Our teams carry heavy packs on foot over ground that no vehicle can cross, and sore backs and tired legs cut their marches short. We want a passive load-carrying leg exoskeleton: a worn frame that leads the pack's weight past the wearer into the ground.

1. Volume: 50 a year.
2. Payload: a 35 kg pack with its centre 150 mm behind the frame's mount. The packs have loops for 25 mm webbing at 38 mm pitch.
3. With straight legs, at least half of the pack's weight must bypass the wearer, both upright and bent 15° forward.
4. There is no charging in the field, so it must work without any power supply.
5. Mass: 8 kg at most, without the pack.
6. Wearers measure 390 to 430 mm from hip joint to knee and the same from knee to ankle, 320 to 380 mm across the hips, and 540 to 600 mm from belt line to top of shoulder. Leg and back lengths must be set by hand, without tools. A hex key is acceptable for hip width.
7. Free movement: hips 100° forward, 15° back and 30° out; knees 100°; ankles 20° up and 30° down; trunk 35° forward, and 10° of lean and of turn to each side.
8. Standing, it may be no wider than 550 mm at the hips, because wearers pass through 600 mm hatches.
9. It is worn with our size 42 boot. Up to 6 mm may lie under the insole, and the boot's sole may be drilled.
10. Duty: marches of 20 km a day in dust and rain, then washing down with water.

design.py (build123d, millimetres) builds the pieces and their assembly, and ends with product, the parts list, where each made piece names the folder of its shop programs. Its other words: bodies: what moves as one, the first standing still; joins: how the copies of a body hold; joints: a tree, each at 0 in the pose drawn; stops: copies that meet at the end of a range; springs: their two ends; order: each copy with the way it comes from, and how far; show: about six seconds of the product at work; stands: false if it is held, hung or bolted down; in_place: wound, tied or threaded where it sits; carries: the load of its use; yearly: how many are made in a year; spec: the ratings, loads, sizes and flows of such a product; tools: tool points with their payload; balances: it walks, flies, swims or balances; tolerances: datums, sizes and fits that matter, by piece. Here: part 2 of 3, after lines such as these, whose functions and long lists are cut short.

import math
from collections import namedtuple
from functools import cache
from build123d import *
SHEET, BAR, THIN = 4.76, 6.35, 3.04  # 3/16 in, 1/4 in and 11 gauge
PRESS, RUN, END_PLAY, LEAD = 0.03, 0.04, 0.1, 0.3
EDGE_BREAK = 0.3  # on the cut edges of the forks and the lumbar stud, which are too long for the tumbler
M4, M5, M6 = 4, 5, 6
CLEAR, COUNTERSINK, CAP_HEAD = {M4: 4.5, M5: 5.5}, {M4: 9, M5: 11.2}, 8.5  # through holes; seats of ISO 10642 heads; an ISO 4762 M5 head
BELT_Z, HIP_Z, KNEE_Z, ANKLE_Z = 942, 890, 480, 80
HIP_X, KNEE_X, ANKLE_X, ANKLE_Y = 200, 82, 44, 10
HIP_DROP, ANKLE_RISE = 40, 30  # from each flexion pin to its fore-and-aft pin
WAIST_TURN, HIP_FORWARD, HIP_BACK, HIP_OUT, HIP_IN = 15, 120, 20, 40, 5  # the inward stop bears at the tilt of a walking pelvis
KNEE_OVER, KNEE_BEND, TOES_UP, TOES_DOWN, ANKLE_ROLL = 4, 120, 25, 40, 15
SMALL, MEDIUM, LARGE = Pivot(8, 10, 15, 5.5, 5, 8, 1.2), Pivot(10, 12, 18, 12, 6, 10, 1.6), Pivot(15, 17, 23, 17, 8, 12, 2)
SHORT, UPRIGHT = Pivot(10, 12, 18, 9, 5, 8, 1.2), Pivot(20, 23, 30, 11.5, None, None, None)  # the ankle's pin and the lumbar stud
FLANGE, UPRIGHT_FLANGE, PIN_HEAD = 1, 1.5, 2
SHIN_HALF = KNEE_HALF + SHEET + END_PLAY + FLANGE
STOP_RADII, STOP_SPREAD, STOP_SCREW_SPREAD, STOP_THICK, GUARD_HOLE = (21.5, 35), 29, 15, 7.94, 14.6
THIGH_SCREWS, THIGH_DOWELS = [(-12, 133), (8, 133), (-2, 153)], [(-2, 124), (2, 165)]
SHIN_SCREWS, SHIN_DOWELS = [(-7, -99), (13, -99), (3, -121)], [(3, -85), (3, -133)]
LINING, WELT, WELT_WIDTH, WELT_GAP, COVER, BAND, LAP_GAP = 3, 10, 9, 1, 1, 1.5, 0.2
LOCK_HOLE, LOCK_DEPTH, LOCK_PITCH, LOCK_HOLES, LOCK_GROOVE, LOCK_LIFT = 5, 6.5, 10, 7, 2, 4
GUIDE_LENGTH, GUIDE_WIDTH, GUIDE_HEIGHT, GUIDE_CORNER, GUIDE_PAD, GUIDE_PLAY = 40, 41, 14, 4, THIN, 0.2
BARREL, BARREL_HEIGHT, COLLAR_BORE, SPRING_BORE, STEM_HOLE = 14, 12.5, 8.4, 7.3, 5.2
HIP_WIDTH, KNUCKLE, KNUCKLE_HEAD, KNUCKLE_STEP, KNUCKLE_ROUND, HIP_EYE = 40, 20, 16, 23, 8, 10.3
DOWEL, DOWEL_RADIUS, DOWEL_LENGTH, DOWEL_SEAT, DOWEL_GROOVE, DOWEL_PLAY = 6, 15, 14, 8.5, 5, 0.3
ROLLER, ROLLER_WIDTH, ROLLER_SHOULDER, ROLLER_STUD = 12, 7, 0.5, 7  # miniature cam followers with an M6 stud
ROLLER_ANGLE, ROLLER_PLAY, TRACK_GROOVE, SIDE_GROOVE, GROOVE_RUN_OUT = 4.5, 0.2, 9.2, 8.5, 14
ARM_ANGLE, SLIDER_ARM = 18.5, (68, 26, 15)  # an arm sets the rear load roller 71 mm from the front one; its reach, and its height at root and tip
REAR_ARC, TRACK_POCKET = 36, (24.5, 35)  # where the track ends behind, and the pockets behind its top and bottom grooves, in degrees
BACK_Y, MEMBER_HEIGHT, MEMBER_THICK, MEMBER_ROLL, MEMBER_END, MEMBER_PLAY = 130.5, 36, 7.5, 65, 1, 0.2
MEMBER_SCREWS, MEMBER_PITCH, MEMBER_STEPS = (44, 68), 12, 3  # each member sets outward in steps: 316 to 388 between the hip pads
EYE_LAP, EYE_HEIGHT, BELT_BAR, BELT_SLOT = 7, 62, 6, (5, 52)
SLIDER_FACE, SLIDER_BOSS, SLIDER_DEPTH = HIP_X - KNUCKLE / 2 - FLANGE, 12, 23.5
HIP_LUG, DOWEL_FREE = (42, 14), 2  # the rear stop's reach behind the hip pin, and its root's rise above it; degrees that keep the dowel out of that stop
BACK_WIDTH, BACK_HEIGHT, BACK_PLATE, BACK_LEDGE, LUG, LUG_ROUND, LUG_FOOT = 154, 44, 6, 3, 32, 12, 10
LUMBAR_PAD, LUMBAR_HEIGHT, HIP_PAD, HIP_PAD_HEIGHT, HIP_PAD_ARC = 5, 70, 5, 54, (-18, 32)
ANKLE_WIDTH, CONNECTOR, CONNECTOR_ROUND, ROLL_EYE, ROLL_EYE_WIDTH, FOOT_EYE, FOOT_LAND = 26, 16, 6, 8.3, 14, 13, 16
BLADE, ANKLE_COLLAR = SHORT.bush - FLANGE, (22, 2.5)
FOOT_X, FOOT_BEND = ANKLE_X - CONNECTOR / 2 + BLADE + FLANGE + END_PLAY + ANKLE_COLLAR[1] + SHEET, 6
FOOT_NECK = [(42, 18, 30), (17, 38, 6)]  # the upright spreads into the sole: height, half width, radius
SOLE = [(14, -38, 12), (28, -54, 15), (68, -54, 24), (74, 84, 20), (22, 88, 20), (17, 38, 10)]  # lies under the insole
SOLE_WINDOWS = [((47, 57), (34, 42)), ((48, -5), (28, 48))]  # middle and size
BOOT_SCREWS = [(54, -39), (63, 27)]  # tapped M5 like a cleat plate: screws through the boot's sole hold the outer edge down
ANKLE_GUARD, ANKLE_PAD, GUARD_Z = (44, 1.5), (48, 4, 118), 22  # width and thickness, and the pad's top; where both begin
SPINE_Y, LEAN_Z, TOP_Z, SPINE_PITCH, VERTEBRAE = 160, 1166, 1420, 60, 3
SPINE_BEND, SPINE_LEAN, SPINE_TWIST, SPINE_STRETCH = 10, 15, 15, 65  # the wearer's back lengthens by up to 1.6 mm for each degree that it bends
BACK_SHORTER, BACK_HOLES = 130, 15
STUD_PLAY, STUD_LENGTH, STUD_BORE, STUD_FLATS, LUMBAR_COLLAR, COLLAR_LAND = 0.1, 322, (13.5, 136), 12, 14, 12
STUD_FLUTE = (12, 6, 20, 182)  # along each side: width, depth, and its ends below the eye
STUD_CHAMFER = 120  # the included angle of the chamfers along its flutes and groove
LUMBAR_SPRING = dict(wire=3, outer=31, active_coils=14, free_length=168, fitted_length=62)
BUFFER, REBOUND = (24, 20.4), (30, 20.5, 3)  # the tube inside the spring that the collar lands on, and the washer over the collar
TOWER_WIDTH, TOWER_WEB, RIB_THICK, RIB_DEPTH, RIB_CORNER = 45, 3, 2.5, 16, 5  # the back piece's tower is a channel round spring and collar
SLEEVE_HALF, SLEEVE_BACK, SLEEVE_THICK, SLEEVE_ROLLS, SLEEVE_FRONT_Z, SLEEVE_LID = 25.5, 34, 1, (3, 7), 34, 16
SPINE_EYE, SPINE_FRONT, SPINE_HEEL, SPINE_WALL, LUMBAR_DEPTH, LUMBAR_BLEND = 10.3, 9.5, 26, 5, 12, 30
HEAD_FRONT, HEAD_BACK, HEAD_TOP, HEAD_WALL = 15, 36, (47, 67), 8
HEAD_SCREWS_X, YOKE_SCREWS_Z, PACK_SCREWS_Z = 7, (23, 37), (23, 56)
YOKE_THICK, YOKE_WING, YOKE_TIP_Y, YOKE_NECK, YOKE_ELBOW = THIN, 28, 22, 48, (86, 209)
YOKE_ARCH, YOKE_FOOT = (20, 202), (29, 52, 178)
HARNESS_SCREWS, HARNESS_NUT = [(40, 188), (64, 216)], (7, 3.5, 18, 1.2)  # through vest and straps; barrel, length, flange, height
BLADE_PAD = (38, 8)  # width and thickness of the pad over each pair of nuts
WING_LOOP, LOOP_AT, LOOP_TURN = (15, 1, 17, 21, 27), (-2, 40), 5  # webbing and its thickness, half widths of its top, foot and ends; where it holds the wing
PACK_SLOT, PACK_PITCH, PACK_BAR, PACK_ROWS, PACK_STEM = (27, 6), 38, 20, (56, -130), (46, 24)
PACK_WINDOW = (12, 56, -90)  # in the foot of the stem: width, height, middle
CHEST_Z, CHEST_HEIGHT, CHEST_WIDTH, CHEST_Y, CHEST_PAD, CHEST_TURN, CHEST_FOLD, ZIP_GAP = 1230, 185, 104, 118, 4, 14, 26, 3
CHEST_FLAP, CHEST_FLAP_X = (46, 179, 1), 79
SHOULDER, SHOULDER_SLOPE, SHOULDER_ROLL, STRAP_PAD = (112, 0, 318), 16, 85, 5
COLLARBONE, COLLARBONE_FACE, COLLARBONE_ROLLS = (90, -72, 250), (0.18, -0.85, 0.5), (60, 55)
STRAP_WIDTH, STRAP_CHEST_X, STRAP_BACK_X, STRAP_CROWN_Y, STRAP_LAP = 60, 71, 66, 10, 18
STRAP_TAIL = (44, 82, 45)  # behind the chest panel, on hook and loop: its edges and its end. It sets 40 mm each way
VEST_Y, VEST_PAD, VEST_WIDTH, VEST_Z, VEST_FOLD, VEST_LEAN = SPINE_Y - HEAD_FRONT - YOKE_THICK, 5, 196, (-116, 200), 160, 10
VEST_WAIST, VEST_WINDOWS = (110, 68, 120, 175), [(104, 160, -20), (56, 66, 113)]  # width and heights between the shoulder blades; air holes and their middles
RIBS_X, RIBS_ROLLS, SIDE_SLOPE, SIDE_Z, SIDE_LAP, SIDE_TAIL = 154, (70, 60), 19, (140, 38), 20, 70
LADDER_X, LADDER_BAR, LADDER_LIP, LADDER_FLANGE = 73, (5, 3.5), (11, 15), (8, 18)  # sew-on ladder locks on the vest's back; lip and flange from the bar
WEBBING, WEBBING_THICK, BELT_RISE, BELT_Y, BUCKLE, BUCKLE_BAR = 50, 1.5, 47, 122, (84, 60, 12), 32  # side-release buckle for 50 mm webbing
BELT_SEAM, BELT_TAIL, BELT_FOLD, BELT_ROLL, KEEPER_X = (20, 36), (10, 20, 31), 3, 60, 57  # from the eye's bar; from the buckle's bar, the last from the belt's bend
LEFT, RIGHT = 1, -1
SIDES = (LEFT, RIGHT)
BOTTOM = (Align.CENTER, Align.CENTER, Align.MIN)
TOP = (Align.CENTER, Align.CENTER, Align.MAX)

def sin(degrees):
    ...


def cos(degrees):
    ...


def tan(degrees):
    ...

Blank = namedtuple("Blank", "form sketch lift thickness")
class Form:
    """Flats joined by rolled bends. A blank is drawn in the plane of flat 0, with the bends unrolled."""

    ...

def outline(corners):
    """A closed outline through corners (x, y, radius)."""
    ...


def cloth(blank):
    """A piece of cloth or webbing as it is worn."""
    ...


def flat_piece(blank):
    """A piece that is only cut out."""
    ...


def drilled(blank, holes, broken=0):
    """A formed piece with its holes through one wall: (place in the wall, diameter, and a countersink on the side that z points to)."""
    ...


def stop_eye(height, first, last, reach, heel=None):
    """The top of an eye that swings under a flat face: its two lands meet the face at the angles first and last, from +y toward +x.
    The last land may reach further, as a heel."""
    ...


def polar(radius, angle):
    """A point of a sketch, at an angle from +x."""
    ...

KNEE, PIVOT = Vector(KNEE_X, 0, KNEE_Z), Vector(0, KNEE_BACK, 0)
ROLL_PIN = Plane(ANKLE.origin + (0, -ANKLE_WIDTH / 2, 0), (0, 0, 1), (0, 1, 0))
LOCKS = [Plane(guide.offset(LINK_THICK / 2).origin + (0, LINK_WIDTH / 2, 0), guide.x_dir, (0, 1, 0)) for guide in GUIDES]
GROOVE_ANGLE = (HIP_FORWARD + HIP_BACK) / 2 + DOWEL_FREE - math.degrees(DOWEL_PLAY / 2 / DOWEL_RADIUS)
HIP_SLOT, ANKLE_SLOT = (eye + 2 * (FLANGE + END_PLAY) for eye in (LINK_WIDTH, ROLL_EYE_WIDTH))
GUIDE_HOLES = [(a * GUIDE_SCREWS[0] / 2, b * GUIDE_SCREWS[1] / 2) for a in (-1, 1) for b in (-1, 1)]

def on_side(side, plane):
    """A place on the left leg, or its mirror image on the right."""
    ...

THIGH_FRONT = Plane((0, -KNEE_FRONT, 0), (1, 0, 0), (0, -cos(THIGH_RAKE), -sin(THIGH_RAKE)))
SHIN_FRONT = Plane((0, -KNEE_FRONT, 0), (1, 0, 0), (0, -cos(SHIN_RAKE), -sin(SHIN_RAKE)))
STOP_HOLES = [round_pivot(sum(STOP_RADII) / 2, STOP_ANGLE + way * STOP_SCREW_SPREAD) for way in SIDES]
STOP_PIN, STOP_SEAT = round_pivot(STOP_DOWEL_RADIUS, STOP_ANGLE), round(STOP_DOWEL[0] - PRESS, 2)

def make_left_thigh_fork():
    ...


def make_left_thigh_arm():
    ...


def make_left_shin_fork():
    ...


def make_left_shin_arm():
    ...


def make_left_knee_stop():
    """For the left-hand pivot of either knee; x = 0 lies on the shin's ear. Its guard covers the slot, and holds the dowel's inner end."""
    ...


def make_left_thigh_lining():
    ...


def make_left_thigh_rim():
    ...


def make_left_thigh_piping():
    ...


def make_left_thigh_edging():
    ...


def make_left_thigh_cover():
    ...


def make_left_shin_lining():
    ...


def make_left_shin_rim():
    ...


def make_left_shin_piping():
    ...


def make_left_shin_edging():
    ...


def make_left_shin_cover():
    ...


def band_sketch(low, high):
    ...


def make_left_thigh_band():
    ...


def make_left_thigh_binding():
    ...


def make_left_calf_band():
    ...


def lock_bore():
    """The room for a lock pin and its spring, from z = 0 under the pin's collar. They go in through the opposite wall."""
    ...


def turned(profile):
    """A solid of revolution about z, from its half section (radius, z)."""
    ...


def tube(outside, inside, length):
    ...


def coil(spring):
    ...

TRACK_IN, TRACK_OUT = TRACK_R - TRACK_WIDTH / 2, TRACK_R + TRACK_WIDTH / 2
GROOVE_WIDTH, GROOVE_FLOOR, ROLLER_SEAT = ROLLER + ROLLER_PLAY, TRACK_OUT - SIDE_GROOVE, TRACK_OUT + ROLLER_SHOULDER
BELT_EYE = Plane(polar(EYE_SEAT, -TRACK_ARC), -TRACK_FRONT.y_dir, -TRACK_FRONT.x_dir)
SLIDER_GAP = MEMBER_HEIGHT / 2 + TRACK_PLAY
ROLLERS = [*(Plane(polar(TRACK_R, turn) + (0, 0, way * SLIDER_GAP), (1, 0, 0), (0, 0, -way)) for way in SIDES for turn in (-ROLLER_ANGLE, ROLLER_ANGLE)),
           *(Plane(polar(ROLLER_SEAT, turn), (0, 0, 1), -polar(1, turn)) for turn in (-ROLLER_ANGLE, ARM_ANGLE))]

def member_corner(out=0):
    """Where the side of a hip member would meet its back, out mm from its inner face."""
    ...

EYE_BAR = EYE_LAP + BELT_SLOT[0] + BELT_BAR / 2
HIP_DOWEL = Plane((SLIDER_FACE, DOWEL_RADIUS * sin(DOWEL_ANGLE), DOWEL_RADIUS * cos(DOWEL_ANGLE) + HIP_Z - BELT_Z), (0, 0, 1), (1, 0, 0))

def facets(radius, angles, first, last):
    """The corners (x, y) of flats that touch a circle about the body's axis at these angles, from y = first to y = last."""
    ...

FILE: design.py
# The floor of the slider's channel, which the load rollers stand square on, and its outer face
SLIDER_FLOOR = facets(ROLLER_SEAT, (-ROLLER_ANGLE, 0, ARM_ANGLE / 2, ARM_ANGLE), -HIP_WIDTH / 2, SLIDER_ARM[0])
SLIDER_BACK = facets(SLIDER_FACE, (0, ARM_ANGLE), -HIP_WIDTH / 2, SLIDER_ARM[0])


def slider_side():
    """The slider's side view; the sketch's x points back."""
    top, pivot, half, (reach, root, tip) = SLIDER_GAP + ROLLER_STUD, HIP_Z - BELT_Z, HIP_WIDTH / 2, SLIDER_ARM
    arm, (back, rise) = [(reach, tip / 2, 6), (half, root / 2, 5)], HIP_LUG
    lug = [(0, pivot - half), (back, pivot - half, 6), (back, pivot, 5), (half, pivot + rise, 8)]
    with BuildSketch() as sketch:
        add(outline([(-half, pivot), *lug, *((y, -z, r) for y, z, r in arm[::-1]), *arm, (half, top, 2), (-half, top, 2)]))
        with Locations((0, pivot)):
            Circle(half)
    return sketch.sketch


@cache
def make_left_slider():
    """A channel round the track and an arm along it, with the seats of six rollers; the hip pin stands in the boss below.
    Behind the pin a broad lug meets the knuckle's flat back, and ends its backward swing."""
    top, pivot, inside = SLIDER_GAP + ROLLER_STUD, HIP_Z - BELT_Z, SLIDER_FACE - SLIDER_DEPTH
    with BuildPart() as slider:
        with BuildSketch(Plane.YZ.offset(inside)):
            add(slider_side())
        extrude(amount=SLIDER_DEPTH, dir=(1, 0, 0))
        with BuildSketch():
            Polygon((inside, -HIP_WIDTH / 2), *SLIDER_FLOOR, (inside, SLIDER_ARM[0]), align=None)
            Polygon(SLIDER_BACK[1], (SLIDER_FACE, SLIDER_ARM[0]), SLIDER_BACK[2], align=None)
        extrude(amount=SLIDER_GAP, both=True, mode=Mode.SUBTRACT)
        with Locations((SLIDER_FACE - SLIDER_BOSS, 0, -top)):
            Box(SLIDER_DEPTH, 3 * HIP_WIDTH, -2 * pivot, align=(Align.MAX, Align.CENTER, Align.MAX), mode=Mode.SUBTRACT)
        face = [((HIP_WIDTH / 2 - z * sin(HIP_BACK)) / cos(HIP_BACK), pivot + z) for z in (0, -HIP_WIDTH / 2)]
        with BuildSketch(Plane.YZ.offset(SLIDER_FACE)):
            add(outline([*face, (HIP_LUG[0], pivot - HIP_WIDTH / 2, 6), (HIP_LUG[0], pivot, 5)]))
        extrude(amount=FLANGE + KNUCKLE_HEAD, dir=(1, 0, 0))
        with Locations(Plane((SLIDER_FACE - SLIDER_BOSS, 0, pivot), z_dir=(-1, 0, 0))):
            CounterSinkHole(LARGE.pin / 2, LARGE.pin / 2 + LEAD, SLIDER_BOSS, 90)
        with Locations(ROLLERS):
            Hole(M6 / 2, SLIDER_BOSS)
        with Locations(HIP_DOWEL):
            Hole((DOWEL - PRESS) / 2, DOWEL_SEAT)
    return slider.part


@cache
def make_hip_knuckle():
    """Turns on the hip pin (along x) and forks round the thigh link's eye. A groove for the dowel ends its forward swing."""
    half, bottom = KNUCKLE / 2, -HIP_DROP - KNUCKLE / 2
    with BuildPart() as knuckle:
        with BuildSketch(Plane.YZ.offset(-half)):
            Circle(HIP_WIDTH / 2)
            Rectangle(HIP_WIDTH, -bottom, align=(Align.CENTER, Align.MAX))
        extrude(amount=KNUCKLE)
        fillet(knuckle.edges().filter_by(Axis.Y).group_by(Axis.Z)[0], KNUCKLE_ROUND)
        with Locations((KNUCKLE_HEAD - half, 0, 0)):
            Cylinder(KNUCKLE_STEP, KNUCKLE, rotation=(0, 90, 0), align=BOTTOM, mode=Mode.SUBTRACT)
        with Locations((0, 0, HIP_EYE - HIP_DROP)):
            Box(KNUCKLE, HIP_SLOT, HIP_DROP, align=TOP, mode=Mode.SUBTRACT)
        with Locations(Plane((-half, 0, 0), z_dir=(-1, 0, 0))):
            CounterSinkHole(LARGE.seat / 2, LARGE.seat / 2 + LEAD, KNUCKLE_HEAD, 90)
        with Locations([Plane((0, way * HIP_WIDTH / 2, -HIP_DROP), z_dir=(0, way, 0)) for way in SIDES]):
            CounterSinkHole(MEDIUM.pin / 2, MEDIUM.pin / 2 + LEAD, HIP_WIDTH, 90)
        with BuildSketch(Plane.YZ.offset(-half)):
            with BuildLine() as swing:
                CenterArc((0, 0), DOWEL_RADIUS, 90 - GROOVE_ANGLE, 2 * GROOVE_ANGLE)
            SlotArc(swing.wire(), DOWEL + DOWEL_PLAY)
        extrude(amount=DOWEL_GROOVE, mode=Mode.SUBTRACT)
    return knuckle.part


# ======== Ankle and foot
@cache
def make_ankle_connector():
    """Forks round the shank link's eye, and carries the ankle bush (along x) in a blade below. The foot plate stops on its ledge."""
    half = CONNECTOR / 2
    with BuildPart() as connector:
        with BuildSketch(Plane.YZ.offset(-half)):
            with Locations((0, half)):
                Rectangle(ANKLE_WIDTH, ANKLE_RISE + half, align=(Align.CENTER, Align.MAX))
            with Locations((0, -ANKLE_RISE)):
                Circle(ANKLE_WIDTH / 2)
        extrude(amount=CONNECTOR)
        fillet(connector.edges().filter_by(Axis.Y).group_by(Axis.Z)[-1], CONNECTOR_ROUND)
        with Locations((half - BLADE, 0, FOOT_EYE - ANKLE_RISE)):
            Box(CONNECTOR, ANKLE_WIDTH, ANKLE_RISE, align=(Align.MAX, Align.CENTER, Align.MAX), mode=Mode.SUBTRACT)
        with Locations((0, 0, -ROLL_EYE)):
            Box(CONNECTOR, ANKLE_SLOT, ANKLE_RISE, align=BOTTOM, mode=Mode.SUBTRACT)
        with Locations(Plane((half - BLADE, 0, -ANKLE_RISE), z_dir=(-1, 0, 0))):
            CounterSinkHole(SHORT.seat / 2, SHORT.seat / 2 + LEAD, BLADE, 90)
        with Locations([Plane((0, way * ANKLE_WIDTH / 2, 0), z_dir=(0, way, 0)) for way in SIDES]):
            CounterSinkHole(SMALL.pin / 2, SMALL.pin / 2 + LEAD, ANKLE_WIDTH, 90)
    return connector.part


def foot_plate_blank():
    """A sole from heel to arch, with an upright at the inner ankle. x = 0 is the upright's face toward the foot."""
    form = Form(Plane((0, 0, SHEET), (1, 0, 0), (0, 0, -1))).bend((0, 0, 0), (-1, 0, 0), FOOT_BEND)
    eye = Pos(form.spot(1, (0, 0, ANKLE_Z))) * Rot(0, 0, 90)
    top, rear, front = stop_eye(FOOT_EYE, -TOES_DOWN, TOES_UP, FOOT_LAND)
    neck = [(form.spot(1, (0, 0, z)).X, half, radius) for z, half, radius in FOOT_NECK]
    corners = [*neck, *SOLE[::-1], *((x, -half, radius) for x, half, radius in neck[::-1])]
    with BuildSketch() as sketch:
        with BuildLine():
            add(top.moved(eye))
            FilletPolyline((eye * Pos(front)).position, *(corner[:2] for corner in corners), (eye * Pos(rear)).position, radius=[corner[2] for corner in corners])
        make_face()
        for middle, size in SOLE_WINDOWS:
            with Locations(middle):
                RectangleRounded(*size, 11, mode=Mode.SUBTRACT)
    return Blank(form, sketch.sketch, 0, SHEET)


def foot_plate_holes():
    """The countersunk hole at the ankle, and the tapped ones in the sole."""
    return [(Plane((-SHEET / 2, 0, ANKLE_Z), z_dir=(1, 0, 0)).location, CLEAR[M5], COUNTERSINK[M5])], [(Pos(x, -y, SHEET / 2), M5) for x, y in BOOT_SCREWS]


@cache
def make_left_foot_plate():
    return drilled(foot_plate_blank(), sum(foot_plate_holes(), []))


def ankle_blank(width, thickness, top, hole=None):
    """A layer on the upright; the sketch's y is the height above the floor."""
    with BuildSketch() as sketch:
        with Locations((0, (GUARD_Z + top) / 2)):
            SlotOverall(top - GUARD_Z, width, rotation=90)
        if hole:
            with Locations((0, ANKLE_Z)):
                Circle(hole / 2, mode=Mode.SUBTRACT)
    return Blank(Form(Plane.XY), sketch.sketch, 0, thickness)


def ankle_guard_blank():
    return ankle_blank(*ANKLE_GUARD, ANKLE_Z + ANKLE_GUARD[0] / 2, COUNTERSINK[M5] + 1)


@cache
def make_ankle_guard():
    """A stiff shield between the ankle and the lands that close under the connector's ledge."""
    return flat_piece(ankle_guard_blank())


@cache
def make_ankle_pad():
    """Keeps the upright and both ankle pins off the ankle bone."""
    return flat_piece(ankle_blank(*ANKLE_PAD))


# ======== Spine. Each piece is drawn about its lower pin, and the side views' x points back
BEND_Z = [TOP_Z - k * SPINE_PITCH for k in reversed(range(VERTEBRAE + 1))]
BACK_FACE, LUG_HEIGHT, STUD = BACK_Y + MEMBER_THICK - SPINE_Y, UPRIGHT.bush - UPRIGHT_FLANGE, UPRIGHT.pin - STUD_PLAY
SPRING_Z, SPRING_LENGTH = BELT_Z + LUG_HEIGHT - BACK_HEIGHT / 2 + UPRIGHT_FLANGE, LUMBAR_SPRING["fitted_length"]
COLLAR_Z, STUD_SEAT = SPRING_Z + SPRING_LENGTH + LUMBAR_COLLAR / 2, math.sqrt(STUD ** 2 - (LOCK_HOLE + 2 * EDGE_BREAK) ** 2) / 2
LUG_TOPS = [SPRING_Z - UPRIGHT_FLANGE - BELT_Z, COLLAR_Z + LUMBAR_COLLAR / 2 + REBOUND[2] + SPINE_STRETCH + LUG_HEIGHT - BELT_Z]
TOWER_FRONT = BACK_FACE + BACK_PLATE - TOWER_WEB
STUD_HOLES = [COLLAR_Z - LEAN_Z + BACK_SHORTER - k * LOCK_PITCH for k in range(BACK_HOLES)]
STUD_TOP = SPINE_EYE * cos(SPINE_LEAN)
SPINE_ROOF, LUMBAR_LENGTH = SPINE_EYE + SPINE_WALL, BEND_Z[0] - LEAN_Z
YOKE_HOLES, PACK_HOLES = ([(way * HEAD_SCREWS_X, z) for way in SIDES for z in rows] for rows in (YOKE_SCREWS_Z, PACK_SCREWS_Z))


@cache
def make_back_piece():
    """Takes the two hip members in its channel, and the lumbar stud in two bushed lugs, the upper one on a tower.
    Two ribs from lug to lug keep the bushes in line under the pack."""
    plate, height = BACK_FACE + BACK_PLATE, LUG_TOPS[1] + BACK_HEIGHT / 2
    with BuildPart() as back:
        with BuildSketch(Plane.XZ.offset(-plate)):
            half = [(BACK_WIDTH / 2, -BACK_HEIGHT / 2, 4), (BACK_WIDTH / 2, BACK_HEIGHT / 2, 4), (TOWER_WIDTH / 2, BACK_HEIGHT / 2, LUG_FOOT), (TOWER_WIDTH / 2, LUG_TOPS[1], 0)]
            add(outline(half + [(-x, z, r) for x, z, r in half[::-1]]))
        extrude(amount=BACK_PLATE + BACK_LEDGE)
        with BuildSketch(Plane.XZ.offset(-plate)):
            with Locations((0, LUG_TOPS[1] - height / 2)):
                Rectangle(TOWER_WIDTH, height)
                RectangleRounded(TOWER_WIDTH - 2 * RIB_THICK, height - 2 * LUG_HEIGHT, RIB_CORNER, mode=Mode.SUBTRACT)
        extrude(amount=-RIB_DEPTH)
        with BuildSketch(*(Plane.XY.offset(z) for z in LUG_TOPS)):
            add(outline([(-LUG / 2, plate), (LUG / 2, plate), (LUG / 2, LUG / 2, LUG_ROUND), (-LUG / 2, LUG / 2, LUG_ROUND)]))
        extrude(amount=-LUG_HEIGHT)
        with Locations((0, BACK_FACE, 0)):
            Box(BACK_WIDTH, BACK_LEDGE, MEMBER_HEIGHT + MEMBER_PLAY, align=(Align.CENTER, Align.MAX, Align.CENTER), mode=Mode.SUBTRACT)
        with Locations((0, TOWER_FRONT, BACK_HEIGHT / 2)):
            Box(BACK_WIDTH, BACK_PLATE + BACK_LEDGE, height, align=(Align.CENTER, Align.MAX, Align.MIN), mode=Mode.SUBTRACT)
        with Locations(Plane.XZ.offset(-BACK_FACE)), Locations([(side * x, 0) for side in SIDES for x in MEMBER_SCREWS]):
            Hole(CLEAR[M5] / 2, BACK_PLATE)
        with Locations((0, 0, LUG_TOPS[1])):
            CounterSinkHole(UPRIGHT.seat / 2, UPRIGHT.seat / 2 + LEAD, None, 90)
    return back.part


@cache
def make_lumbar_collar():
    """Locked to the stud, it stands on the spring and rises as far as the upper lug. Its two lands meet the back piece at full twist."""
    lands, left, right = stop_eye(-BACK_FACE - BACK_PLATE, -SPINE_TWIST, SPINE_TWIST, COLLAR_LAND)
    back, flank = -STUD_SEAT - BARREL_HEIGHT, right.X
    with BuildPart() as collar:
        with BuildSketch(Rot(0, 0, 180)):
            with BuildLine():
                add(lands)
                FilletPolyline(right, (flank, -flank / 2), (BARREL / 2, back), (-BARREL / 2, back), (-flank, -flank / 2), left, radius=[10, 2, 2, 10])
            make_face()
        extrude(amount=LUMBAR_COLLAR / 2, both=True)
        with Locations((0, 0, LUMBAR_COLLAR / 2)):
            CounterSinkHole(UPRIGHT.pin / 2, UPRIGHT.pin / 2 + LEAD, LUMBAR_COLLAR, 90)
        with Locations(Plane((0, STUD_SEAT, 0), z_dir=(0, 1, 0))):
            add(lock_bore(), mode=Mode.SUBTRACT)
    return collar.part


def chamfer_foot(width):
    """How far from the stud's axis the chamfer begins, in the wall of a slot of this width."""
    return math.sqrt(STUD ** 2 - (width + 2 * EDGE_BREAK) ** 2) / 2 - EDGE_BREAK / tan(STUD_CHAMFER / 2)


@cache
def make_lumbar_stud():
    """About its eye, whose cone ends the lean. A groove leads the lifted lock pin from the lower end along the holes."""
    radius, (bore, depth), crown = STUD / 2, STUD_BORE, SPINE_EYE * sin(SPINE_LEAN)
    with BuildPart() as stud:
        add(turned([(0, depth - STUD_LENGTH), (bore / 2, depth - STUD_LENGTH), (bore / 2, EDGE_BREAK - STUD_LENGTH), (bore / 2 + EDGE_BREAK, -STUD_LENGTH),
                    (radius - 1, -STUD_LENGTH), (radius, 1 - STUD_LENGTH), (radius, STUD_TOP - (radius - crown) * tan(SPINE_LEAN)), (crown, STUD_TOP), (0, STUD_TOP)]))
        with Locations([(0, way * (ROLL_EYE_WIDTH + STUD) / 2, -STUD_FLATS) for way in SIDES]):
            Box(STUD, STUD, 2 * STUD_FLATS, align=BOTTOM, mode=Mode.SUBTRACT)
        with Locations([Plane((0, way * ROLL_EYE_WIDTH / 2, 0), z_dir=(0, way, 0)) for way in SIDES]):
            CounterSinkHole(SMALL.seat / 2, SMALL.seat / 2 + LEAD, ROLL_EYE_WIDTH, 90)
        with BuildSketch(Plane.XZ.offset(LOCK_GROOVE - STUD_SEAT)):
            with Locations((0, (STUD_HOLES[0] - STUD_LENGTH) / 2)):
                SlotCenterToCenter(STUD_HOLES[0] + STUD_LENGTH, LOCK_HOLE, rotation=90)
        extrude(amount=-LOCK_HOLE, mode=Mode.SUBTRACT)
        with Locations([Plane((0, radius, z), z_dir=(0, 1, 0)) for z in STUD_HOLES]):
            Hole(LOCK_HOLE / 2, radius - STUD_SEAT + LOCK_DEPTH)
        width, flute, first, last = STUD_FLUTE
        with BuildSketch(*(Plane.YZ.offset(way * radius) for way in SIDES)):
            with Locations((0, -(first + last) / 2)):
                SlotOverall(last - first, width, rotation=90)
        extrude(amount=flute, both=True, mode=Mode.SUBTRACT)
        flutes = [((way, 0, 0), width, -first - width / 2, width / 2 - last) for way in SIDES]
        for out, across, top, bottom in [((0, 1, 0), LOCK_HOLE, STUD_HOLES[0], -STUD_LENGTH), *flutes]:
            with BuildSketch(Plane((0, 0, (top + bottom) / 2), (0, 0, 1), out).offset(chamfer_foot(across))):
                SlotCenterToCenter(top - bottom, across)
            extrude(amount=flute, taper=-STUD_CHAMFER / 2, mode=Mode.SUBTRACT)
    return stud.part


@cache
def make_lumbar_spring():
    return coil(LUMBAR_SPRING)


@cache
def make_lumbar_buffer():
    """Guides the spring and keeps it off the stud. The collar lands on it inside the coils, where no finger reaches."""
    return tube(*BUFFER, SPRING_LENGTH)


def rebound_washer_blank():
    with BuildSketch() as sketch:
        Circle(REBOUND[0] / 2)
        Circle(REBOUND[1] / 2, mode=Mode.SUBTRACT)
    return Blank(Form(Plane.XY), sketch.sketch, 0, REBOUND[2])


@cache
def make_rebound_washer():
    return flat_piece(rebound_washer_blank())


def lumbar_sleeve_blank():
    """Stiff nylon round the tower, the spring and the collar, with a lid behind the upper lug. It peels open to reach the lock knob."""
    front, top, (tight, wide) = TOWER_FRONT, LUG_TOPS[1], SLEEVE_ROLLS
    plan = [(1, front), (SLEEVE_HALF, front), (SLEEVE_HALF, SLEEVE_BACK)]
    form = Form.along(plan + [(-x, y) for x, y in plan[::-1]], [tight, wide, wide, tight]).bend((0, 0, top + tight + 1), (0, 0, 1), tight, 2)
    middle, skirt = form.spot(2, (0, SLEEVE_BACK)).X, form.spot(1, (SLEEVE_HALF, BACK_FACE + BACK_PLATE + 1)).X
    lid, tip = middle - SLEEVE_HALF + wide + 1, form.spot(-1, (0, SLEEVE_LID, top)).Y
    half = [(skirt, -BACK_HEIGHT / 2, 3), (skirt, SLEEVE_FRONT_Z, 3), (0, SLEEVE_FRONT_Z, 3), (0, top, 3), (lid, top, 0), (lid, tip, 3)]
    return Blank(form, outline([(2 * middle - u, v, r) for u, v, r in half] + half[::-1]), 0, SLEEVE_THICK)


@cache
def make_lumbar_sleeve():
    return cloth(lumbar_sleeve_blank())


def spine_profile(height, corners):
    """A side view that ends at this height in an eye with a heel; the corners lead from the heel round to the eye's front."""
    top, front, heel = stop_eye(SPINE_EYE, -SPINE_BEND, 0, SPINE_FRONT - 1.5, SPINE_HEEL)
    rise = Vector(0, height)
    with BuildSketch() as sketch:
        with BuildLine():
            add(top.moved(Pos(rise)))
            FilletPolyline(heel + rise, *(corner[:2] for corner in corners), front + rise, radius=[corner[2] for corner in corners])
        make_face()
    return sketch.sketch


def pin_faces(height, width):
    """Both mouths of a hole along x."""
    return [Plane((way * width / 2, 0, height), z_dir=(way, 0, 0)) for way in SIDES]


def cheek_corners(back):
    """The lower edge of a fork, from the back of its roof round the pin to the front."""
    return [(back, SPINE_EYE, 0), (SPINE_FRONT / 2, -SPINE_FRONT, 8), (-SPINE_FRONT, -SPINE_FRONT, 9)]


@cache
def make_lumbar_link():
    """Forks round the stud's eye, and ends in the eye of the lowest forward hinge."""
    half, fork, neck = LUMBAR_DEPTH / 2, ANKLE_WIDTH / 2, LUMBAR_LENGTH - LUMBAR_BLEND
    foot = [(half, LUMBAR_BLEND, 20), (fork, SPINE_ROOF, 5), (fork, -ROLL_EYE, 0)]
    corners = [(SPINE_HEEL, LUMBAR_LENGTH + SPINE_WALL, 3), (half, neck, 20), *foot, *((-y, z, r) for y, z, r in foot[::-1]), (-half, neck, 20), (-SPINE_FRONT, LUMBAR_LENGTH - half, 10)]
    with BuildPart() as bar:
        with BuildSketch(Plane.YZ):
            add(spine_profile(LUMBAR_LENGTH, corners))
            RectangleRounded(ANKLE_SLOT, 2 * SPINE_EYE, 2, mode=Mode.SUBTRACT)
        extrude(amount=ROLL_EYE_WIDTH / 2, both=True)
        with Locations(Plane((0, -fork, 0), z_dir=(0, -1, 0))):
            CounterSinkHole(SMALL.pin / 2, SMALL.pin / 2 + LEAD, ANKLE_WIDTH, 90)
        with Locations(pin_faces(LUMBAR_LENGTH, ROLL_EYE_WIDTH)):
            CounterSinkHole(SMALL.seat / 2, SMALL.seat / 2 + LEAD, ROLL_EYE_WIDTH, 90)
    return bar.part


@cache
def make_vertebra():
    """A fork below, whose roof rests on the heel of the piece beneath; an eye and a heel above."""
    front, back, top = SPINE_WALL - SPINE_FRONT, SPINE_HEEL - SPINE_WALL, SPINE_PITCH - SPINE_FRONT
    with BuildPart() as vertebra:
        with BuildSketch(Plane.YZ):
            add(spine_profile(SPINE_PITCH, [*cheek_corners(SPINE_HEEL), (-SPINE_FRONT, SPINE_PITCH, 0)]))
            add(outline([(front, SPINE_ROOF, 5), (back, SPINE_ROOF, 5), (back, top + SPINE_FRONT, 5), (front, top - SPINE_WALL, 5)]), mode=Mode.SUBTRACT)
        extrude(amount=ANKLE_WIDTH / 2, both=True)
        with Locations([(way * ANKLE_WIDTH / 2, 0, SPINE_ROOF) for way in SIDES]):
            Box(ANKLE_WIDTH - ROLL_EYE_WIDTH, 2 * SPINE_HEEL, SPINE_PITCH, align=BOTTOM, mode=Mode.SUBTRACT)
        with Locations((0, 0, SPINE_EYE)):
            Box(ANKLE_SLOT, 2 * SPINE_HEEL, SPINE_PITCH, align=TOP, mode=Mode.SUBTRACT)
        with Locations(pin_faces(0, ANKLE_WIDTH)):
            CounterSinkHole(SMALL.pin / 2, SMALL.pin / 2 + LEAD, ANKLE_WIDTH, 90)
        with Locations(pin_faces(SPINE_PITCH, ROLL_EYE_WIDTH)):
            CounterSinkHole(SMALL.seat / 2, SMALL.seat / 2 + LEAD, ROLL_EYE_WIDTH, 90)
    return vertebra.part


@cache
def make_spine_head():
    """The top fork: a frame with the yoke on its front and the pack mount on its back."""
    front, back = HEAD_WALL - HEAD_FRONT, HEAD_BACK - HEAD_WALL
    with BuildPart() as head:
        with BuildSketch(Plane.YZ):
            add(outline([(HEAD_BACK, HEAD_TOP[1], 2), *cheek_corners(HEAD_BACK), (-HEAD_FRONT, SPINE_EYE, 0), (-HEAD_FRONT, HEAD_TOP[0], 2)]))
            add(outline([(front, SPINE_ROOF, 5), (back, SPINE_ROOF, 5), (back, HEAD_TOP[1] - HEAD_WALL, 5), (front, HEAD_TOP[0] - 2, 5)]), mode=Mode.SUBTRACT)
        extrude(amount=ANKLE_WIDTH / 2, both=True)
        with Locations((0, 0, SPINE_EYE)):
            Box(ANKLE_SLOT, 2 * HEAD_BACK, SPINE_PITCH, align=TOP, mode=Mode.SUBTRACT)
        with Locations(pin_faces(0, ANKLE_WIDTH)):
            CounterSinkHole(SMALL.pin / 2, SMALL.pin / 2 + LEAD, ANKLE_WIDTH, 90)
        for y, holes in ((-HEAD_FRONT, YOKE_HOLES), (HEAD_BACK, PACK_HOLES)):
            with Locations(Plane.XZ.offset(-y)), Locations(holes):
                Hole(M5 / 2, HEAD_WALL + SPINE_WALL)
    return head.part


SHOULDER_UP = (sin(SHOULDER_SLOPE), 0, cos(SHOULDER_SLOPE))
# Where yoke and cloth are screwed together on the left, in the vest's coordinates; z points out through the yoke
HARNESS = [Plane((x, VEST_Y, z), (0, 0, 1), (0, 1, 0)) for x, z in HARNESS_SCREWS]


def yoke_blank():
    """The left half, in the vest's coordinates: a wing that rises from the spine and lies on the shoulder strap"""
    form = Form(Plane((0, VEST_Y, 0), (-1, 0, 0), (0, 1, 0))).bend(SHOULDER, SHOULDER_UP, SHOULDER_ROLL)
    neck, (arch_x, arch), (foot_in, foot_out, foot) = TOP_Z - CHEST_Z + HEAD_TOP[0], YOKE_ARCH, YOKE_FOOT
    tip = [form.spot(1, (SHOULDER[0] + x, YOKE_TIP_Y, SHOULDER[2] - x * tan(SHOULDER_SLOPE))) for x in (-YOKE_WING / 2, YOKE_WING / 2)]
    corners = [(0, arch, 0), (0, neck, 0), (-YOKE_NECK, neck, 14), *((p.X, p.Y, 12) for p in tip), (-YOKE_ELBOW[0], YOKE_ELBOW[1], 40),
               (-foot_out, foot, 12), (-foot_in, foot, 8), (-arch_x, arch, 10)]
    return Blank(form, outline(corners), 0, YOKE_THICK)


def yoke_holes(side=LEFT):
    head = [Plane((x, VEST_Y, TOP_Z - CHEST_Z + z), (0, 0, 1), (0, 1, 0)) for x, z in YOKE_HOLES if x > 0]
    return [(on_side(side, plane.offset(YOKE_THICK / 2)), CLEAR[M5]) for plane in head + HARNESS]


@cache
def make_yoke():
    with BuildPart() as yoke:
        add(drilled(yoke_blank(), yoke_holes()))
        mirror(about=Plane.YZ)
    return yoke.part


def pack_mount_blank():
    """A stem between two bars, with slots for 25 mm webbing at the 38 mm pitch of pack loops."""
    (high, low), (wide, narrow), bar = PACK_ROWS, PACK_STEM, PACK_BAR / 2
    top, foot = 2.5 * PACK_PITCH, 1.5 * PACK_PITCH
    half = [(foot, low - bar, 6), (foot, low + bar, 6), (narrow / 2, low + bar, 10), (wide / 2, SPINE_EYE, 100), (wide / 2, high - bar, 10), (top, high - bar, 6), (top, high + bar, 6)]
    with BuildSketch() as sketch:
        add(outline(half + [(-x, z, r) for x, z, r in half[::-1]]))
        with Locations([(k * PACK_PITCH, high) for k in (-2, -1, 1, 2)] + [(k * PACK_PITCH, low) for k in (-1, 0, 1)]):
            RectangleRounded(*PACK_SLOT, 2, mode=Mode.SUBTRACT)
        with Locations((0, PACK_WINDOW[2])):
            RectangleRounded(*PACK_WINDOW[:2], 5, mode=Mode.SUBTRACT)
    return Blank(Form(Plane.XY), sketch.sketch, 0, BAR)


@cache
def make_pack_mount():
    with BuildPart() as mount:
        extrude(pack_mount_blank().sketch, BAR, dir=(0, 0, 1))
        with Locations(PACK_HOLES):
            Hole(CLEAR[M5] / 2)
    return mount.part


# ======== Vest and belt; z = 0 is the lower edge of the chest panel, or the middle of the belt
CHEST_SIDE = Plane((CHEST_FOLD, -CHEST_Y, 0), (cos(CHEST_TURN), sin(CHEST_TURN), 0), (sin(CHEST_TURN), -cos(CHEST_TURN), 0))


def on_chest(x, z=0):
    return CHEST_SIDE.from_local_coords(((x - CHEST_FOLD) / cos(CHEST_TURN), z))


def strip(form, end, width, start=0):
    """A straight strap along a form, as far as the point end on its last flat."""
    return outline([(start, -width / 2), (form.spot(-1, end).X, -width / 2), (form.spot(-1, end).X, width / 2), (start, width / 2)])


def chest_panel_blank():
    form = Form.along([(ZIP_GAP, -CHEST_Y), CHEST_SIDE.origin, on_chest(CHEST_WIDTH)], [CHEST_Y])
    width = form.spot(1, on_chest(CHEST_WIDTH)).X
    return Blank(form, outline([(0, 0, 2), (width, 0, 8), (width, CHEST_HEIGHT, 8), (0, CHEST_HEIGHT, 2)]), 0, CHEST_PAD)


def chest_flap_blank():
    with BuildSketch() as sketch:
        RectangleRounded(*CHEST_FLAP[:2], 5)
    return Blank(Form(Plane.XY), sketch.sketch, 0, CHEST_FLAP[2])


def pierced(sketch, spots):
    """Cloth with holes for the harness nuts."""
    with BuildSketch() as cut:
        add(sketch)
        with Locations(spots):
            Circle((HARNESS_NUT[0] + 1) / 2, mode=Mode.SUBTRACT)
    return cut.sketch

def shoulder_strap_blank():
    """From a long tail behind the chest panel, over the shoulder, to the top of the vest's back."""
    form = Form(CHEST_SIDE).bend(COLLARBONE, COLLARBONE_FACE, COLLARBONE_ROLLS[0]).bend(SHOULDER, SHOULDER_UP, COLLARBONE_ROLLS[1])
    form.bend((0, VEST_Y, 0), (0, 1, 0), SHOULDER_ROLL)
    edges = [[form.spot(0, on_chest(STRAP_CHEST_X + half, CHEST_HEIGHT - STRAP_LAP)), form.spot(1, Vector(COLLARBONE) + (half, 0, 0)),
              form.spot(2, (SHOULDER[0] + half, STRAP_CROWN_Y, SHOULDER[2] - half * tan(SHOULDER_SLOPE))), form.spot(3, (STRAP_BACK_X + half, VEST_Y, VEST_Z[1]))]
             for half in (-STRAP_WIDTH / 2, STRAP_WIDTH / 2)]
    inner, outer = (form.spot(0, on_chest(x)).X for x in STRAP_TAIL[:2])
    with BuildSketch() as sketch:
        add(band_sketch(*edges[::-1]))
        add(outline([(inner, STRAP_TAIL[2], 8), (outer, STRAP_TAIL[2], 8), (outer, CHEST_HEIGHT - STRAP_LAP), (inner, CHEST_HEIGHT - STRAP_LAP)]))
    return Blank(form, pierced(sketch.sketch, [form.spot(3, HARNESS[1].origin)]), -STRAP_PAD, STRAP_PAD)


VEST_LOWER = Plane((0, VEST_Y, VEST_FOLD), (-1, 0, 0), (0, cos(VEST_LEAN), -sin(VEST_LEAN)))
LADDER_TOP = LAP_GAP + 2 * WEBBING_THICK + LADDER_BAR[1]


def side_form():
    """From behind the chest panel, round the ribs, to the top of a ladder lock."""
    form = Form.along([on_chest(CHEST_WIDTH - SIDE_LAP), on_chest(RIBS_X), (RIBS_X, 0)], RIBS_ROLLS[:1])
    return form.bend(VEST_LOWER.offset(LADDER_TOP).origin, VEST_LOWER.z_dir, RIBS_ROLLS[1])


def ladder_seat(height):
    """Where the strap that leaves the chest at this height has its lock: under the bar, with x along the strap."""
    line = Plane(side_form().flats[-1] * Pos(0, height, -LADDER_TOP) * Rot(0, 0, -SIDE_SLOPE))
    return Plane(line.origin + line.x_dir * ((LADDER_X - line.origin.X) / line.x_dir.X), line.x_dir, line.z_dir)


def side_strap_blank(height):
    """Webbing that falls from the chest panel to the vest's back, doubles round the lock's bar, and nips its own tail on the lip."""
    form, seat, lap, fold = side_form(), ladder_seat(height), WEBBING_THICK + LAP_GAP, 2 * WEBBING_THICK
    low, high = (seat.from_local_coords(p) for p in ((-LADDER_BAR[0], 0, LAP_GAP), (1 - LADDER_LIP[0], 0, LADDER_TOP - lap - WEBBING_THICK)))
    form.bend(seat.from_local_coords((LADDER_BAR[0] / 2 + WEBBING_THICK, 0)), seat.x_dir, fold).bend(low, -seat.z_dir, fold)
    form.bend(low, (high - low).cross(seat.y_dir), 2 * WEBBING_THICK).bend(high, -seat.z_dir, -WEBBING_THICK)
    form.bend((RIBS_X - lap - WEBBING_THICK, 0, 0), (-1, 0, 0), lap + WEBBING_THICK - RIBS_ROLLS[1])
    end, half = form.spot(-2, high) + polar(SIDE_TAIL, -SIDE_SLOPE), WEBBING / 2
    tips = [end + polar(way * half, 90 - SIDE_SLOPE) for way in (-1, 1)]
    corners = [(0, height - half / cos(SIDE_SLOPE)), *((tip.X, tip.Y) for tip in tips), (0, height + half / cos(SIDE_SLOPE))]
    return Blank(form, outline(corners), -WEBBING_THICK, WEBBING_THICK)


def blade_pad_blank():
    with BuildSketch() as sketch:
        SlotCenterToCenter(math.dist(*HARNESS_SCREWS), BLADE_PAD[0])
    return Blank(Form(Plane.XY), sketch.sketch, 0, BLADE_PAD[1])


def wing_loop_blank():
    """Bar-tacked to the shoulder strap at y = 0, over the tip of the yoke's wing, so that no fastener lies on the shoulder."""
    width, thickness, top, foot, end = WING_LOOP
    half = [(end, 0), (foot, 0), (top, YOKE_THICK)]
    path = half + [(-x, y) for x, y in half[::-1]]
    form = Form.along(path, [3 * thickness] * 4)
    return Blank(form, strip(form, path[-1], width), 0, thickness)


def vest_back_blank():
    """Flat under the yoke; below, it leans into the hollow of the back, which leaves the spine room to bend"""
    form = Form(Plane((0, VEST_Y, 0), (-1, 0, 0), (0, 1, 0))).bend(VEST_LOWER.origin, VEST_LOWER.z_dir, 60)
    (low, high), wide, (waist, ribs, blades, yoke), (x, z) = VEST_Z, VEST_WIDTH / 2, VEST_WAIST, HARNESS_SCREWS[0]
    half = [(wide, low, 8), (wide, ribs, 10), (waist / 2, ribs + 15, 15), (waist / 2, blades + 20, 15), (wide, yoke, 10), (wide, high, 1)]
    with BuildSketch() as sketch:
        add(pierced(outline(half + [(-u, v, r) for u, v, r in half[::-1]]), [(way * x, z) for way in SIDES]))
        for width, height, middle in VEST_WINDOWS:
            with Locations((0, middle)):
                RectangleRounded(width, height, 25, mode=Mode.SUBTRACT)
    return Blank(form, sketch.sketch, -VEST_PAD, VEST_PAD)


def lumbar_pad_blank():
    """Inside the hip members, round the small of the back"""
    side, corner = polar(TRACK_IN, REAR_ARC), member_corner()
    ends = [(way * side.X, side.Y) for way in SIDES]
    form = Form.along([ends[0], corner, (-corner[0], BACK_Y), ends[1]], [MEMBER_ROLL] * 2)
    length, high, low = form.spot(2, ends[1]).X, LUMBAR_HEIGHT / 2, MEMBER_HEIGHT / 2 + 4
    half = [(0, low, 4), (length / 3, high, 200), (2 * length / 3, high, 200), (length, low, 4)]
    return Blank(form, outline([(u, -v, r) for u, v, r in half] + half[::-1]), -LUMBAR_PAD, LUMBAR_PAD)


def hip_pad_blank():
    """Lines the track, and keeps the slider off the hip"""
    front, rear = HIP_PAD_ARC
    ends = [polar(TRACK_IN, front) + polar(2, front - 90), polar(TRACK_IN, rear) + polar(2, rear + 90)]
    form = Form.along([ends[0], polar(TRACK_IN / cos((rear - front) / 2), (front + rear) / 2), ends[1]], [TRACK_IN])
    length, half = form.spot(1, ends[1]).X, HIP_PAD_HEIGHT / 2
    return Blank(form, outline([(0, -half, 8), (length, -half, 8), (length, half, 8), (0, half, 8)]), -HIP_PAD, HIP_PAD)


BELT_END = Plane(BELT_EYE.from_local_coords((EYE_BAR, 0, BAR / 2)), (-cos(BELT_RISE), -sin(BELT_RISE), 0))
BELT_LOOP, BELT_LAP = math.hypot(BAR, BELT_BAR) / 2 + WEBBING_THICK / 2, WEBBING_THICK + LAP_GAP


def belt_blank():
    """Sewn round the eye's bar at one end; at the other it doubles back through the buckle, with a tail to let out."""
    wide, tight, lap = BELT_LOOP, BELT_FOLD, BELT_LAP
    loop = [BELT_END.from_local_coords(p) for p in ((BELT_SEAM[1], lap - wide), (BELT_SEAM[0], lap - wide), (BELT_FOLD, wide), (-wide, wide), (-wide, -wide))]
    front, eye = -BELT_Y - tight, BUCKLE_BAR - tight
    corner = loop[-1] + BELT_END.x_dir * ((front - loop[-1].Y) / BELT_END.x_dir.Y)
    inside = corner + (-lap * tan(BELT_RISE / 2), lap, 0)
    path = [*loop, corner, (eye, front), (eye, front + 2 * tight), (eye + BELT_TAIL[0], front + 2 * tight), (eye + BELT_TAIL[1], front + lap),
            inside, inside - BELT_END.x_dir * BELT_TAIL[2]]
    path = [Vector(p) for p in path][::-1]
    form = Form.along(path, [BELT_ROLL - lap, 8, 8, *[tight - WEBBING_THICK / 2] * 2, BELT_ROLL, *[wide - 1] * 3, 8])
    return Blank(form, strip(form, path[-1], WEBBING), -WEBBING_THICK / 2, WEBBING_THICK)


@cache
def make_left_chest_panel():
    return cloth(chest_panel_blank())


@cache
def make_left_shoulder_strap():
    return cloth(shoulder_strap_blank())


@cache
def make_left_upper_strap():
    return cloth(side_strap_blank(SIDE_Z[0]))


@cache
def make_left_lower_strap():
    return cloth(side_strap_blank(SIDE_Z[1]))


@cache
def make_chest_flap():
    """A second layer on the outer half of each chest panel, where the side straps pull."""
    with BuildPart() as flap:
        extrude(chest_flap_blank().sketch, CHEST_FLAP[2])
    return flap.part


@cache
def make_blade_pad():
    """Covers the harness nuts on the body's side."""
    return flat_piece(blade_pad_blank())


@cache
def make_wing_loop():
    return cloth(wing_loop_blank())


@cache
def make_vest_back():
    return cloth(vest_back_blank())


@cache
def make_lumbar_pad():
    return cloth(lumbar_pad_blank())


@cache
def make_hip_pad():
    return cloth(hip_pad_blank())


@cache
def make_belt():
    return cloth(belt_blank())


# ======== The right-hand pieces
def make_right_thigh_fork():
    return mirror(make_left_thigh_fork(), Plane.YZ)


def make_right_thigh_arm():
    return mirror(make_left_thigh_arm(), Plane.YZ)


def make_right_shin_fork():
    return mirror(make_left_shin_fork(), Plane.YZ)


def make_right_shin_arm():
    return mirror(make_left_shin_arm(), Plane.YZ)


def make_right_knee_stop():
    return mirror(make_left_knee_stop(), Plane.YZ)


def make_right_thigh_lining():
    return mirror(make_left_thigh_lining(), Plane.YZ)


def make_right_thigh_rim():
    return mirror(make_left_thigh_rim(), Plane.YZ)


def make_right_thigh_piping():
    return mirror(make_left_thigh_piping(), Plane.YZ)


def make_right_thigh_edging():
    return mirror(make_left_thigh_edging(), Plane.YZ)


def make_right_thigh_cover():
    return mirror(make_left_thigh_cover(), Plane.YZ)


def make_right_shin_lining():
    return mirror(make_left_shin_lining(), Plane.YZ)


def make_right_shin_rim():
    return mirror(make_left_shin_rim(), Plane.YZ)


def make_right_shin_piping():
    return mirror(make_left_shin_piping(), Plane.YZ)


def make_right_shin_edging():
    return mirror(make_left_shin_edging(), Plane.YZ)


def make_right_shin_cover():
    return mirror(make_left_shin_cover(), Plane.YZ)


def make_right_thigh_band():
    return mirror(make_left_thigh_band(), Plane.YZ)


def make_right_thigh_binding():
    return mirror(make_left_thigh_binding(), Plane.YZ)


def make_right_calf_band():
    return mirror(make_left_calf_band(), Plane.YZ)


def make_right_slider():
    return mirror(make_left_slider(), Plane.YZ)


def make_right_foot_plate():
    return mirror(make_left_foot_plate(), Plane.YZ)


def make_right_chest_panel():
    return mirror(make_left_chest_panel(), Plane.YZ)


def make_right_shoulder_strap():
    return mirror(make_left_shoulder_strap(), Plane.YZ)


def make_right_upper_strap():
    return mirror(make_left_upper_strap(), Plane.YZ)


def make_right_lower_strap():
    return mirror(make_left_lower_strap(), Plane.YZ)


# ======== Bought parts
def screw(diameter, length, head, height, button=False):
    """A socket screw; the head bears on z = 0."""
    with BuildPart() as piece:
        crown = [(head / 2, 0.15 * height), (0.44 * head, 0.45 * height), (0.36 * head, 0.78 * height), (0.26 * head, height)] if button else [(head / 2, 0.9 * height), (0.45 * head, height)]
        add(turned([(0, -length), (0.4 * diameter, -length), (diameter / 2, 0.1 * diameter - length), (diameter / 2, 0), (head / 2, 0), *crown, (0, height)]))
        with BuildSketch(Plane.XY.offset(height)):
            RegularPolygon((0.3 if button else 0.38) * diameter, 6, major_radius=False)
        extrude(amount=-0.55 * height, mode=Mode.SUBTRACT)
    return piece.part


def button_screw(diameter, length):
    return screw(diameter, length, {4: 7.6, 5: 9.5, 6: 10.5, 8: 14}[diameter], 0.55 * diameter, True)  # ISO 7380


def countersunk_screw(diameter, length):
    with BuildPart() as piece:  # ISO 10642
        add(turned([(0, -length), (0.4 * diameter, -length), (diameter / 2, 0.1 * diameter - length), (diameter / 2, -0.62 * diameter), (1.12 * diameter, 0), (0, 0)]))
        with BuildSketch():
            RegularPolygon((diameter + 1) / 4, 6, major_radius=False)
        extrude(amount=-0.38 * diameter, mode=Mode.SUBTRACT)
    return piece.part


def bush(pivot, flange=FLANGE):
    """A flanged, PTFE-lined bush to ISO 3547; the flange stands on z = 0."""
    bore, seat = pivot.pin / 2, (pivot.seat + PRESS) / 2
    return turned([(bore, 0), (pivot.flange / 2, 0), (pivot.flange / 2, flange), (seat, flange), (seat, pivot.bush - LEAD), (seat - LEAD, pivot.bush), (bore, pivot.bush)])


def thrust_washer(pivot):
    return tube(pivot.flange, pivot.pin + 0.2, FLANGE)


def end_washer(pivot):
    return tube(3 * pivot.screw, pivot.screw + 0.4, pivot.washer)  # ISO 7093


def dowel(diameter, length):
    return turned([(0, 0), (diameter / 2 - 0.4, 0), (diameter / 2, 0.4), (diameter / 2, length - 0.4), (diameter / 2 - 0.4, length), (0, length)])


def make_roller_stud():
    """The shoulder bears on z = 0; a key turns it from the thread's end."""
    top = ROLLER_SHOULDER + ROLLER_WIDTH
    with BuildPart() as stud:
        add(turned([(0, -ROLLER_STUD), (M6 / 2, -ROLLER_STUD), (M6 / 2, 0), (4.75, 0), (4.75, ROLLER_SHOULDER), (3.5, ROLLER_SHOULDER), (3.5, top - 0.8),
                    (4.75, top - 0.8), (4.75, top), (0, top)]))
        with BuildSketch(Plane.XY.offset(-ROLLER_STUD)):
            RegularPolygon(1.5, 6, major_radius=False)
        extrude(amount=3, mode=Mode.SUBTRACT)
    return stud.part


def make_roller():
    low, top, bore = ROLLER_SHOULDER + RUN, ROLLER_SHOULDER + ROLLER_WIDTH, 3.5 + RUN / 2
    return turned([(bore, low), (ROLLER / 2, low), (ROLLER / 2, top), (4.8, top), (4.8, top - 0.8 - RUN), (bore, top - 0.8 - RUN)])


def make_harness_nut():
    """Its barrel stands on the yoke, at z = 0, and its flange sinks into the cloth. A pin spanner holds it by the holes."""
    barrel, length, flange, height = HARNESS_NUT
    with BuildPart() as nut:
        add(turned([(M5 / 2, 0), (M5 / 2, -length - height), (flange / 2 - 1, -length - height), (flange / 2, -length), (barrel / 2, -length), (barrel / 2, 0)]))
        with PolarLocations(flange / 3, 3):
            Hole(2.5 / 2)
    return nut.part


def make_ladder_lock():
    """It lies on z = 0, with its bar over the origin; the strap comes from -x."""
    (near, far), (root, end), room = LADDER_LIP, LADDER_FLANGE, WEBBING + 2
    with BuildPart() as ladder:
        with BuildSketch(Plane.XZ):
            with Locations((0, LADDER_TOP - WEBBING_THICK - LADDER_BAR[1] / 2)):
                SlotOverall(*LADDER_BAR)
            add(outline([(-far, 0), (-near, 0), (-near, LADDER_BAR[1], 0.5), (-far, LADDER_BAR[1], 1)]))
            add(outline([(root, 0), (end, 0), (end, 1.2), (root, 1.2)]))
        extrude(amount=room / 2, both=True)
        with BuildSketch(Plane.XZ.offset(room / 2)):
            add(outline([(-far, 0), (end, 0), (end, 2), (root / 2, 6, 4), (-far, 6, 3)]))
        extrude(amount=3, dir=(0, -1, 0))
        mirror(about=Plane.XZ)
    return ladder.part


def make_knee_ball():
    with BuildPart() as knob:  # 25 mm, with an M5 stud
        with Locations((0, 0, 11)):
            Sphere(25 / 2)
        split(bisect_by=Plane.XY)
        Cylinder(SMALL.screw / 2, SMALL.length, align=TOP)
    return knob.part


def buckle_half(way):
    """The bar end of either half of the buckle, toward way * x; y points up and z forward."""
    length, height, depth = BUCKLE
    with BuildPart() as half:
        with BuildSketch(Plane.XY.offset(-depth / 4)):
            add(outline([(0, -height / 2), (way * length / 2, -height / 2, 6), (way * length / 2, height / 2, 6), (0, height / 2)]))
            Rectangle(44, height, mode=Mode.SUBTRACT)
            with Locations((way * (BUCKLE_BAR - 4.5), 0)):
                RectangleRounded(5, WEBBING + 2, 1, mode=Mode.SUBTRACT)
            with Locations((way * (BUCKLE_BAR + 2 + length / 2), 0)):
                Rectangle(length, WEBBING + 2, mode=Mode.SUBTRACT)
        extrude(amount=depth / 2, dir=(0, 0, 1))
        with Locations([(way * BUCKLE_BAR, 0, z * (2 + depth / 2)) for z in SIDES]):
            Box(length / 8, WEBBING + 2, depth, mode=Mode.SUBTRACT)
    return half.part


def make_buckle_socket():
    length, height, depth = BUCKLE
    with BuildPart() as socket:
        Box(44, height, depth)
        fillet(socket.edges().filter_by(Axis.X), 3)
        add(buckle_half(-1))
        with Locations((2, 0, 0)):
            Box(40, height - 5, depth - 5, mode=Mode.SUBTRACT)
        with Locations([(-4, way * (height / 2 + 3), 0) for way in SIDES]):
            Cylinder(12, depth, mode=Mode.SUBTRACT)
    return socket.part


def make_buckle_plug():
    length, height, depth = BUCKLE
    with BuildPart() as plug:
        add(buckle_half(1))
        with BuildSketch():
            with Locations((4, 0)):
                Rectangle(36, 10)
            for way in SIDES:
                add(outline([(22, way * 21), (22, way * 26), (6, way * 26), (6, way * 30, 1), (-10, way * 29, 3), (-15, way * 22, 1)][::way]))
        extrude(amount=depth / 4, both=True)
    return plug.part


def make_belt_keeper():
    with BuildPart() as keeper:
        with BuildSketch(Plane.YZ):
            RectangleRounded(2 * WEBBING_THICK + LAP_GAP + 4, WEBBING + 5, 2)
            Rectangle(2 * WEBBING_THICK + LAP_GAP, WEBBING + 1, mode=Mode.SUBTRACT)
        extrude(amount=5, both=True)
    return keeper.part


def make_zip():
    """Tapes, chain, slider and pull; z = 0 is the face of the chest panels."""
    with BuildPart() as zipper:
        with Locations((0, CHEST_HEIGHT / 2)):
            Box(22, CHEST_HEIGHT - 4, 0.8, align=BOTTOM)
            Box(6, CHEST_HEIGHT - 4, 2.6, align=BOTTOM)
        with BuildSketch():
            add(outline([(-3.5, CHEST_HEIGHT - 20, 1), (3.5, CHEST_HEIGHT - 20, 1), (6, CHEST_HEIGHT - 6, 3), (-6, CHEST_HEIGHT - 6, 3)]))
        extrude(amount=4.5)
        with BuildSketch(Plane.XY.offset(4.5)):
            with Locations((0, CHEST_HEIGHT - 24)):
                SlotOverall(26, 8, rotation=90)
            with Locations((0, CHEST_HEIGHT - 31)):
                Circle(2, mode=Mode.SUBTRACT)
        extrude(amount=1.5)
    return zipper.part


# ======== Places
def both(*planes, z=0, flip=False):
    """Places on the left leg and then on the right, z along each plane's normal."""
    return [on_side(side, plane) * Pos(0, 0, z) * Rot(180 * flip, 0, 0) for side in SIDES for plane in planes]


def eye_bushes(pin, width, eye):
    """The two bushes of a link's eye, from its faces inward."""
    return [pin.offset((width - eye) / 2 - FLANGE), pin.offset((width + eye) / 2 + FLANGE).reverse()]


def behind(front, spots, depth):
    """Places behind the front of a fork, facing the leg."""
    return [Plane(KNEE + front.from_local_coords((u, v, -depth)), front.x_dir, -front.z_dir) for u, v in spots]


def guide_screws(guide):
    return [Plane(guide.from_local_coords((x, y, -GUIDE_PAD - SHEET)), guide.x_dir, -guide.z_dir) for x, y in GUIDE_HOLES]


LEFT_LEG, RIGHT_LEG = (Pos(side * KNEE_X, 0, KNEE_Z) for side in SIDES)
ARM_SEATS = behind(THIGH_FRONT, THIGH_SCREWS, SHEET) + behind(SHIN_FRONT, SHIN_SCREWS, SHEET)
DOWEL_SEATS = behind(THIGH_FRONT, THIGH_DOWELS, -SHEET) + behind(SHIN_FRONT, SHIN_DOWELS, -SHEET)
STOP_SEATS = [Plane(KNEE + at + (way * (SHIN_HALF - STOP_THICK), 0, 0), (0, 0, 1), (-way, 0, 0)) for way in SIDES for at in STOP_HOLES]
STOP_DOWEL_SEATS = [Plane(KNEE + STOP_PIN + (way * (SHIN_HALF - STOP_THICK), 0, 0), (0, 0, 1), (way, 0, 0)) for way in SIDES]
WAIST = Pos(0, 0, BELT_Z)
BELT_PLACES = [WAIST * Rot(0, turn, 0) for turn in (0, 180)]
UPRIGHT_FACES = [Plane((side * FOOT_X, ANKLE_Y, 0), (0, side, 0), (side, 0, 0)).location for side in SIDES]
HIP_KEEPER = BELT_END.location * Pos(sum(BELT_SEAM) / 2 + 2, BELT_LAP / 2 - BELT_LOOP)
BACK_LOCK = Plane((0, SPINE_Y + STUD_SEAT, COLLAR_Z), (0, 0, 1), (0, 1, 0))
LOCK_PLACES = [*both(*LOCKS), BACK_LOCK.location]
SPINE_PINS = [Plane((0, SPINE_Y - ANKLE_WIDTH / 2, LEAN_Z), (0, 0, 1), (0, 1, 0)), *(Plane((-ANKLE_WIDTH / 2, SPINE_Y, z), (0, 0, 1), (1, 0, 0)) for z in BEND_Z)]
ROLL_PLACES = [*both(ROLL_PIN), *(pin.location for pin in SPINE_PINS)]
YOKE_SEAT, PACK_SEAT = (Plane((0, SPINE_Y + y, TOP_Z), (-way, 0, 0), (0, way, 0)).location for way, y in ((-1, -HEAD_FRONT), (1, HEAD_BACK)))
VEST, BUCKLE_PLACE = Pos(0, 0, CHEST_Z), Pos(0, -BELT_Y, BELT_Z) * Plane.XZ.location
BLADE_SEAT = Plane((HARNESS[0].origin + HARNESS[1].origin) / 2, HARNESS[1].origin - HARNESS[0].origin, (0, -1, 0)).offset(VEST_PAD)
SHOULDER_TOP = Plane(SHOULDER, (cos(SHOULDER_SLOPE), 0, -sin(SHOULDER_SLOPE)), SHOULDER_UP)
LOOP_SEAT = Plane(SHOULDER_TOP.location * Pos(LOOP_AT) * Rot(0, 0, LOOP_TURN))
FLAP_SEAT = Plane(on_chest(CHEST_FLAP_X, CHEST_HEIGHT / 2), CHEST_SIDE.x_dir, CHEST_SIDE.z_dir).offset(CHEST_PAD)
